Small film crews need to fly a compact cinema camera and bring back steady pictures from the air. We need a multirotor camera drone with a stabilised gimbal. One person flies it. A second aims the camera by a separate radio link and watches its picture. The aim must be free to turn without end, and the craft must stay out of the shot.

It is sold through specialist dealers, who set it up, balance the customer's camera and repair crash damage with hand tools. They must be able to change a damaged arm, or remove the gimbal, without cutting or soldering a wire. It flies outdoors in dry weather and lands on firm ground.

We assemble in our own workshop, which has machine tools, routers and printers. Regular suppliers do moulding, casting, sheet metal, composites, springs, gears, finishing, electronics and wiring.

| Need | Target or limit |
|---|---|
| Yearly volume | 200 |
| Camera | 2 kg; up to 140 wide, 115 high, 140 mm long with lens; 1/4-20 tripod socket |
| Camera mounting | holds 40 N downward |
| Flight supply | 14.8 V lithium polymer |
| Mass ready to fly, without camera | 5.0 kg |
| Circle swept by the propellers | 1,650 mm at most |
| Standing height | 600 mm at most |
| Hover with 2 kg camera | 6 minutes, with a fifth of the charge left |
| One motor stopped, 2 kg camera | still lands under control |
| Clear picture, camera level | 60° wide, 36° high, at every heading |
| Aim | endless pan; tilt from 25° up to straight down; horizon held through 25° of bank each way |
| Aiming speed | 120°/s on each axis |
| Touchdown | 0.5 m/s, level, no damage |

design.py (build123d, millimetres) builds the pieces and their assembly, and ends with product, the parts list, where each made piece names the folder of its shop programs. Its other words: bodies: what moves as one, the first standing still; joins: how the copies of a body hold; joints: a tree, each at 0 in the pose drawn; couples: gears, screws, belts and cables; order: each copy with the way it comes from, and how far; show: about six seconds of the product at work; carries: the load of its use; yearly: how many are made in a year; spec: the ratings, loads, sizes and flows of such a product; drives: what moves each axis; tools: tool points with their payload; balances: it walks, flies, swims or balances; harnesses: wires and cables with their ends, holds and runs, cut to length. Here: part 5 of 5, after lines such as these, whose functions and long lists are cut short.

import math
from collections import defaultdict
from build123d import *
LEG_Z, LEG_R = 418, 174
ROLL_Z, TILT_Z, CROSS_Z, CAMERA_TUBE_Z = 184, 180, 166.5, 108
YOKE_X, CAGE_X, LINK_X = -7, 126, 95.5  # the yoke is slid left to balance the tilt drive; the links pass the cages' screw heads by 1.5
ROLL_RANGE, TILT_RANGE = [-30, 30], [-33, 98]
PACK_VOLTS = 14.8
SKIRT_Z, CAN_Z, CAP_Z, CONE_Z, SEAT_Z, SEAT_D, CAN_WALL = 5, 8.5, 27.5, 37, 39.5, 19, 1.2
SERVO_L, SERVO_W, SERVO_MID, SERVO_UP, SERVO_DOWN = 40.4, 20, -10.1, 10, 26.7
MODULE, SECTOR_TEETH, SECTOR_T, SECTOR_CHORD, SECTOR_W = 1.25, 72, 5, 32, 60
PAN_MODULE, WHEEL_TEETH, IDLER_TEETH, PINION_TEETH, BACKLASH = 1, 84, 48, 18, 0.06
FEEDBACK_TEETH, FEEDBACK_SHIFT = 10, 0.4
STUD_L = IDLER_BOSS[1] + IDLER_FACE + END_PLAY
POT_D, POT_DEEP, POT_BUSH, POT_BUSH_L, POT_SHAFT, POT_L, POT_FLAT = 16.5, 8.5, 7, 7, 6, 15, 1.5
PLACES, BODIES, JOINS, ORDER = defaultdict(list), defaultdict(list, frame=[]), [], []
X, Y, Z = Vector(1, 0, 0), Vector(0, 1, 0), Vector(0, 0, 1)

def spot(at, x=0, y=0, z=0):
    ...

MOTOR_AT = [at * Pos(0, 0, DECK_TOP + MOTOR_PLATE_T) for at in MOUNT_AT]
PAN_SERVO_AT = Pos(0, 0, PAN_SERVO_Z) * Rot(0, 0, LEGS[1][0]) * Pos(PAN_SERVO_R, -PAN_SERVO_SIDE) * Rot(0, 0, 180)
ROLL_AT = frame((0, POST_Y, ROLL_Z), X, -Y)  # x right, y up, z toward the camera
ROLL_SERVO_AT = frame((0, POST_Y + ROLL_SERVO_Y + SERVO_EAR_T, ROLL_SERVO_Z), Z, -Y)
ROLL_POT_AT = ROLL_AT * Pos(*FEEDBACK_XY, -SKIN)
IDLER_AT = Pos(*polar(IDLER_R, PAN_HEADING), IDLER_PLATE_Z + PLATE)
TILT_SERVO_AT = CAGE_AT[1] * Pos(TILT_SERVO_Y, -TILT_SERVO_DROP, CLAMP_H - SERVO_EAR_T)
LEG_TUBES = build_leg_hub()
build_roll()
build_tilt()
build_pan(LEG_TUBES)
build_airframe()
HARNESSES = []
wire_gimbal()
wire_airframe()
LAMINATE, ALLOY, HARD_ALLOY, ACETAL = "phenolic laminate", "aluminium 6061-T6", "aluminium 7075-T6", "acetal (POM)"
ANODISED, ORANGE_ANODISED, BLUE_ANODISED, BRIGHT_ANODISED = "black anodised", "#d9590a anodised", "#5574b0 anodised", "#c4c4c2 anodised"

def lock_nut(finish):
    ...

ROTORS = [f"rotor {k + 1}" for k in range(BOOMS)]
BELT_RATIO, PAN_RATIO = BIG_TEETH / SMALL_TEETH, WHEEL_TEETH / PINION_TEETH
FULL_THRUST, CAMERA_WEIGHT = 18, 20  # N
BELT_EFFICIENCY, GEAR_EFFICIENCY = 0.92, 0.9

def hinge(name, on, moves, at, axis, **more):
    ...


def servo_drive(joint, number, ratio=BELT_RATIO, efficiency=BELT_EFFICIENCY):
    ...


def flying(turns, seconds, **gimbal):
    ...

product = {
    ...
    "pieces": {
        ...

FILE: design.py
        "Screw M2.5x12": {"bought": "ISO4762 M2.5x12", "finish": "stainless steel"},
        "Cap screw": {"bought": "ISO4762 M2.5x12", "finish": "blackened steel"},
        "Plate screw": {"bought": "ISO7380 M2.5x6", "finish": "blackened steel"},
        "Set screw M3x4": {"bought": "ISO4026 M3x4", "finish": "blackened steel"},
        "Set screw M3x6": {"bought": "ISO4026 M3x6", "finish": "blackened steel"},
        "Set screw M5x6": {"bought": "ISO4026 M5x6", "finish": "blackened steel"},
        "Set screw M5x12": {"bought": "ISO4026 M5x12", "finish": "blackened steel"},
        "Lock nut M3": lock_nut(ANODISED),
        "Nut M3": {"bought": "ISO4032 M3", "finish": "blackened steel"},
        "Washer M3": {"bought": "ISO7089 M3", "finish": "blackened steel"},
        "Lock nut M2.5": {"bought": "ISO10511 M2.5", "material": HARD_ALLOY, "finish": ANODISED},
        "Orange lock nut": lock_nut(ORANGE_ANODISED),
    },
    "bodies": dict(BODIES),
    "joins": JOINS,
    "joints": [
        *[hinge(name, "frame", name, spot(at, z=CAP_Z), Z) for name, at in zip(ROTORS, MOTOR_AT)],
        hinge("pan", "frame", "pan", [0, 0, LEG_Z], Z),
        hinge("roll", "pan", "yoke", spot(ROLL_AT), Y, range=ROLL_RANGE),
        hinge("tilt", "yoke", "cradle", [YOKE_X, 0, TILT_Z], X, range=TILT_RANGE),
        hinge("pan idler", "pan", "pan idler", spot(IDLER_AT, z=STUD_L / 2), Z),
        hinge("pan servo", "pan", "pan servo", spot(PAN_SERVO_AT, z=SERVO_UP), Z),
        hinge("roll feedback", "pan", "roll feedback", spot(ROLL_POT_AT, z=POT_BUSH_L / 2), Y),
        hinge("roll servo", "pan", "roll servo", spot(ROLL_SERVO_AT, z=SERVO_UP), Y),
        hinge("tilt servo", "yoke", "tilt servo", spot(TILT_SERVO_AT, z=SERVO_UP), X),
    ],
    "couples": [
        {"follows": "pan idler", "drive": "pan", "ratio": WHEEL_TEETH / IDLER_TEETH, "between": ["Pan idler-1", "Pan wheel-1"]},
        {"follows": "pan servo", "drive": "pan idler", "ratio": -IDLER_TEETH / PINION_TEETH, "between": ["Pan pinion-1", "Pan idler-1"]},
        {"follows": "roll feedback", "drive": "roll", "ratio": -SECTOR_TEETH / FEEDBACK_TEETH, "between": ["Feedback pinion-1", "Roll sector-1"]},
        {"follows": "roll servo", "drive": "roll", "between": ["Servo pulley-1", "Roll pulley-1"], "belt": "Roll belt-1"},
        {"follows": "tilt servo", "drive": "tilt", "between": ["Servo pulley-2", "Tilt pulley-1"], "belt": "Tilt belt-1"},
    ],
    "drives": [
        *[{"joint": name, "by": [f"Motor stator-{k}", f"Motor can-{k}"], "rated": 0.25, "peak": 0.4, "speed": 32400} for k, name in enumerate(ROTORS, 1)],
        servo_drive("roll", 1), servo_drive("tilt", 2), servo_drive("pan", 3, PAN_RATIO, GEAR_EFFICIENCY),
    ],
    "tools": [{"on": "Camera plate-1", "at": [0, 0, TILT_Z], "payload_kg": 2}],
    "carries": [{"on": ["Camera plate-1"], "newtons": CAMERA_WEIGHT}],
    "balances": True,
    "harnesses": HARNESSES,
    "order": ORDER,
    "show": [flying(2, 1), flying(5, 1.5, pan=90, tilt=80), flying(7, 1, pan=180, roll=25, tilt=30), flying(10, 1.5, pan=290, roll=-25, tilt=-20), flying(12, 1, pan=360, roll=0, tilt=0)],
    "spec": {"grams": 4990, "size": [None, None, 594], "volts": PACK_VOLTS,
             "loads": [{"on": "Motor mount-1", "newtons": FULL_THRUST, "way": list(Z), "at": spot(MOTOR_AT[0])}, {"on": "Camera plate-1", "newtons": 2 * CAMERA_WEIGHT, "way": list(-Z)}]},
}
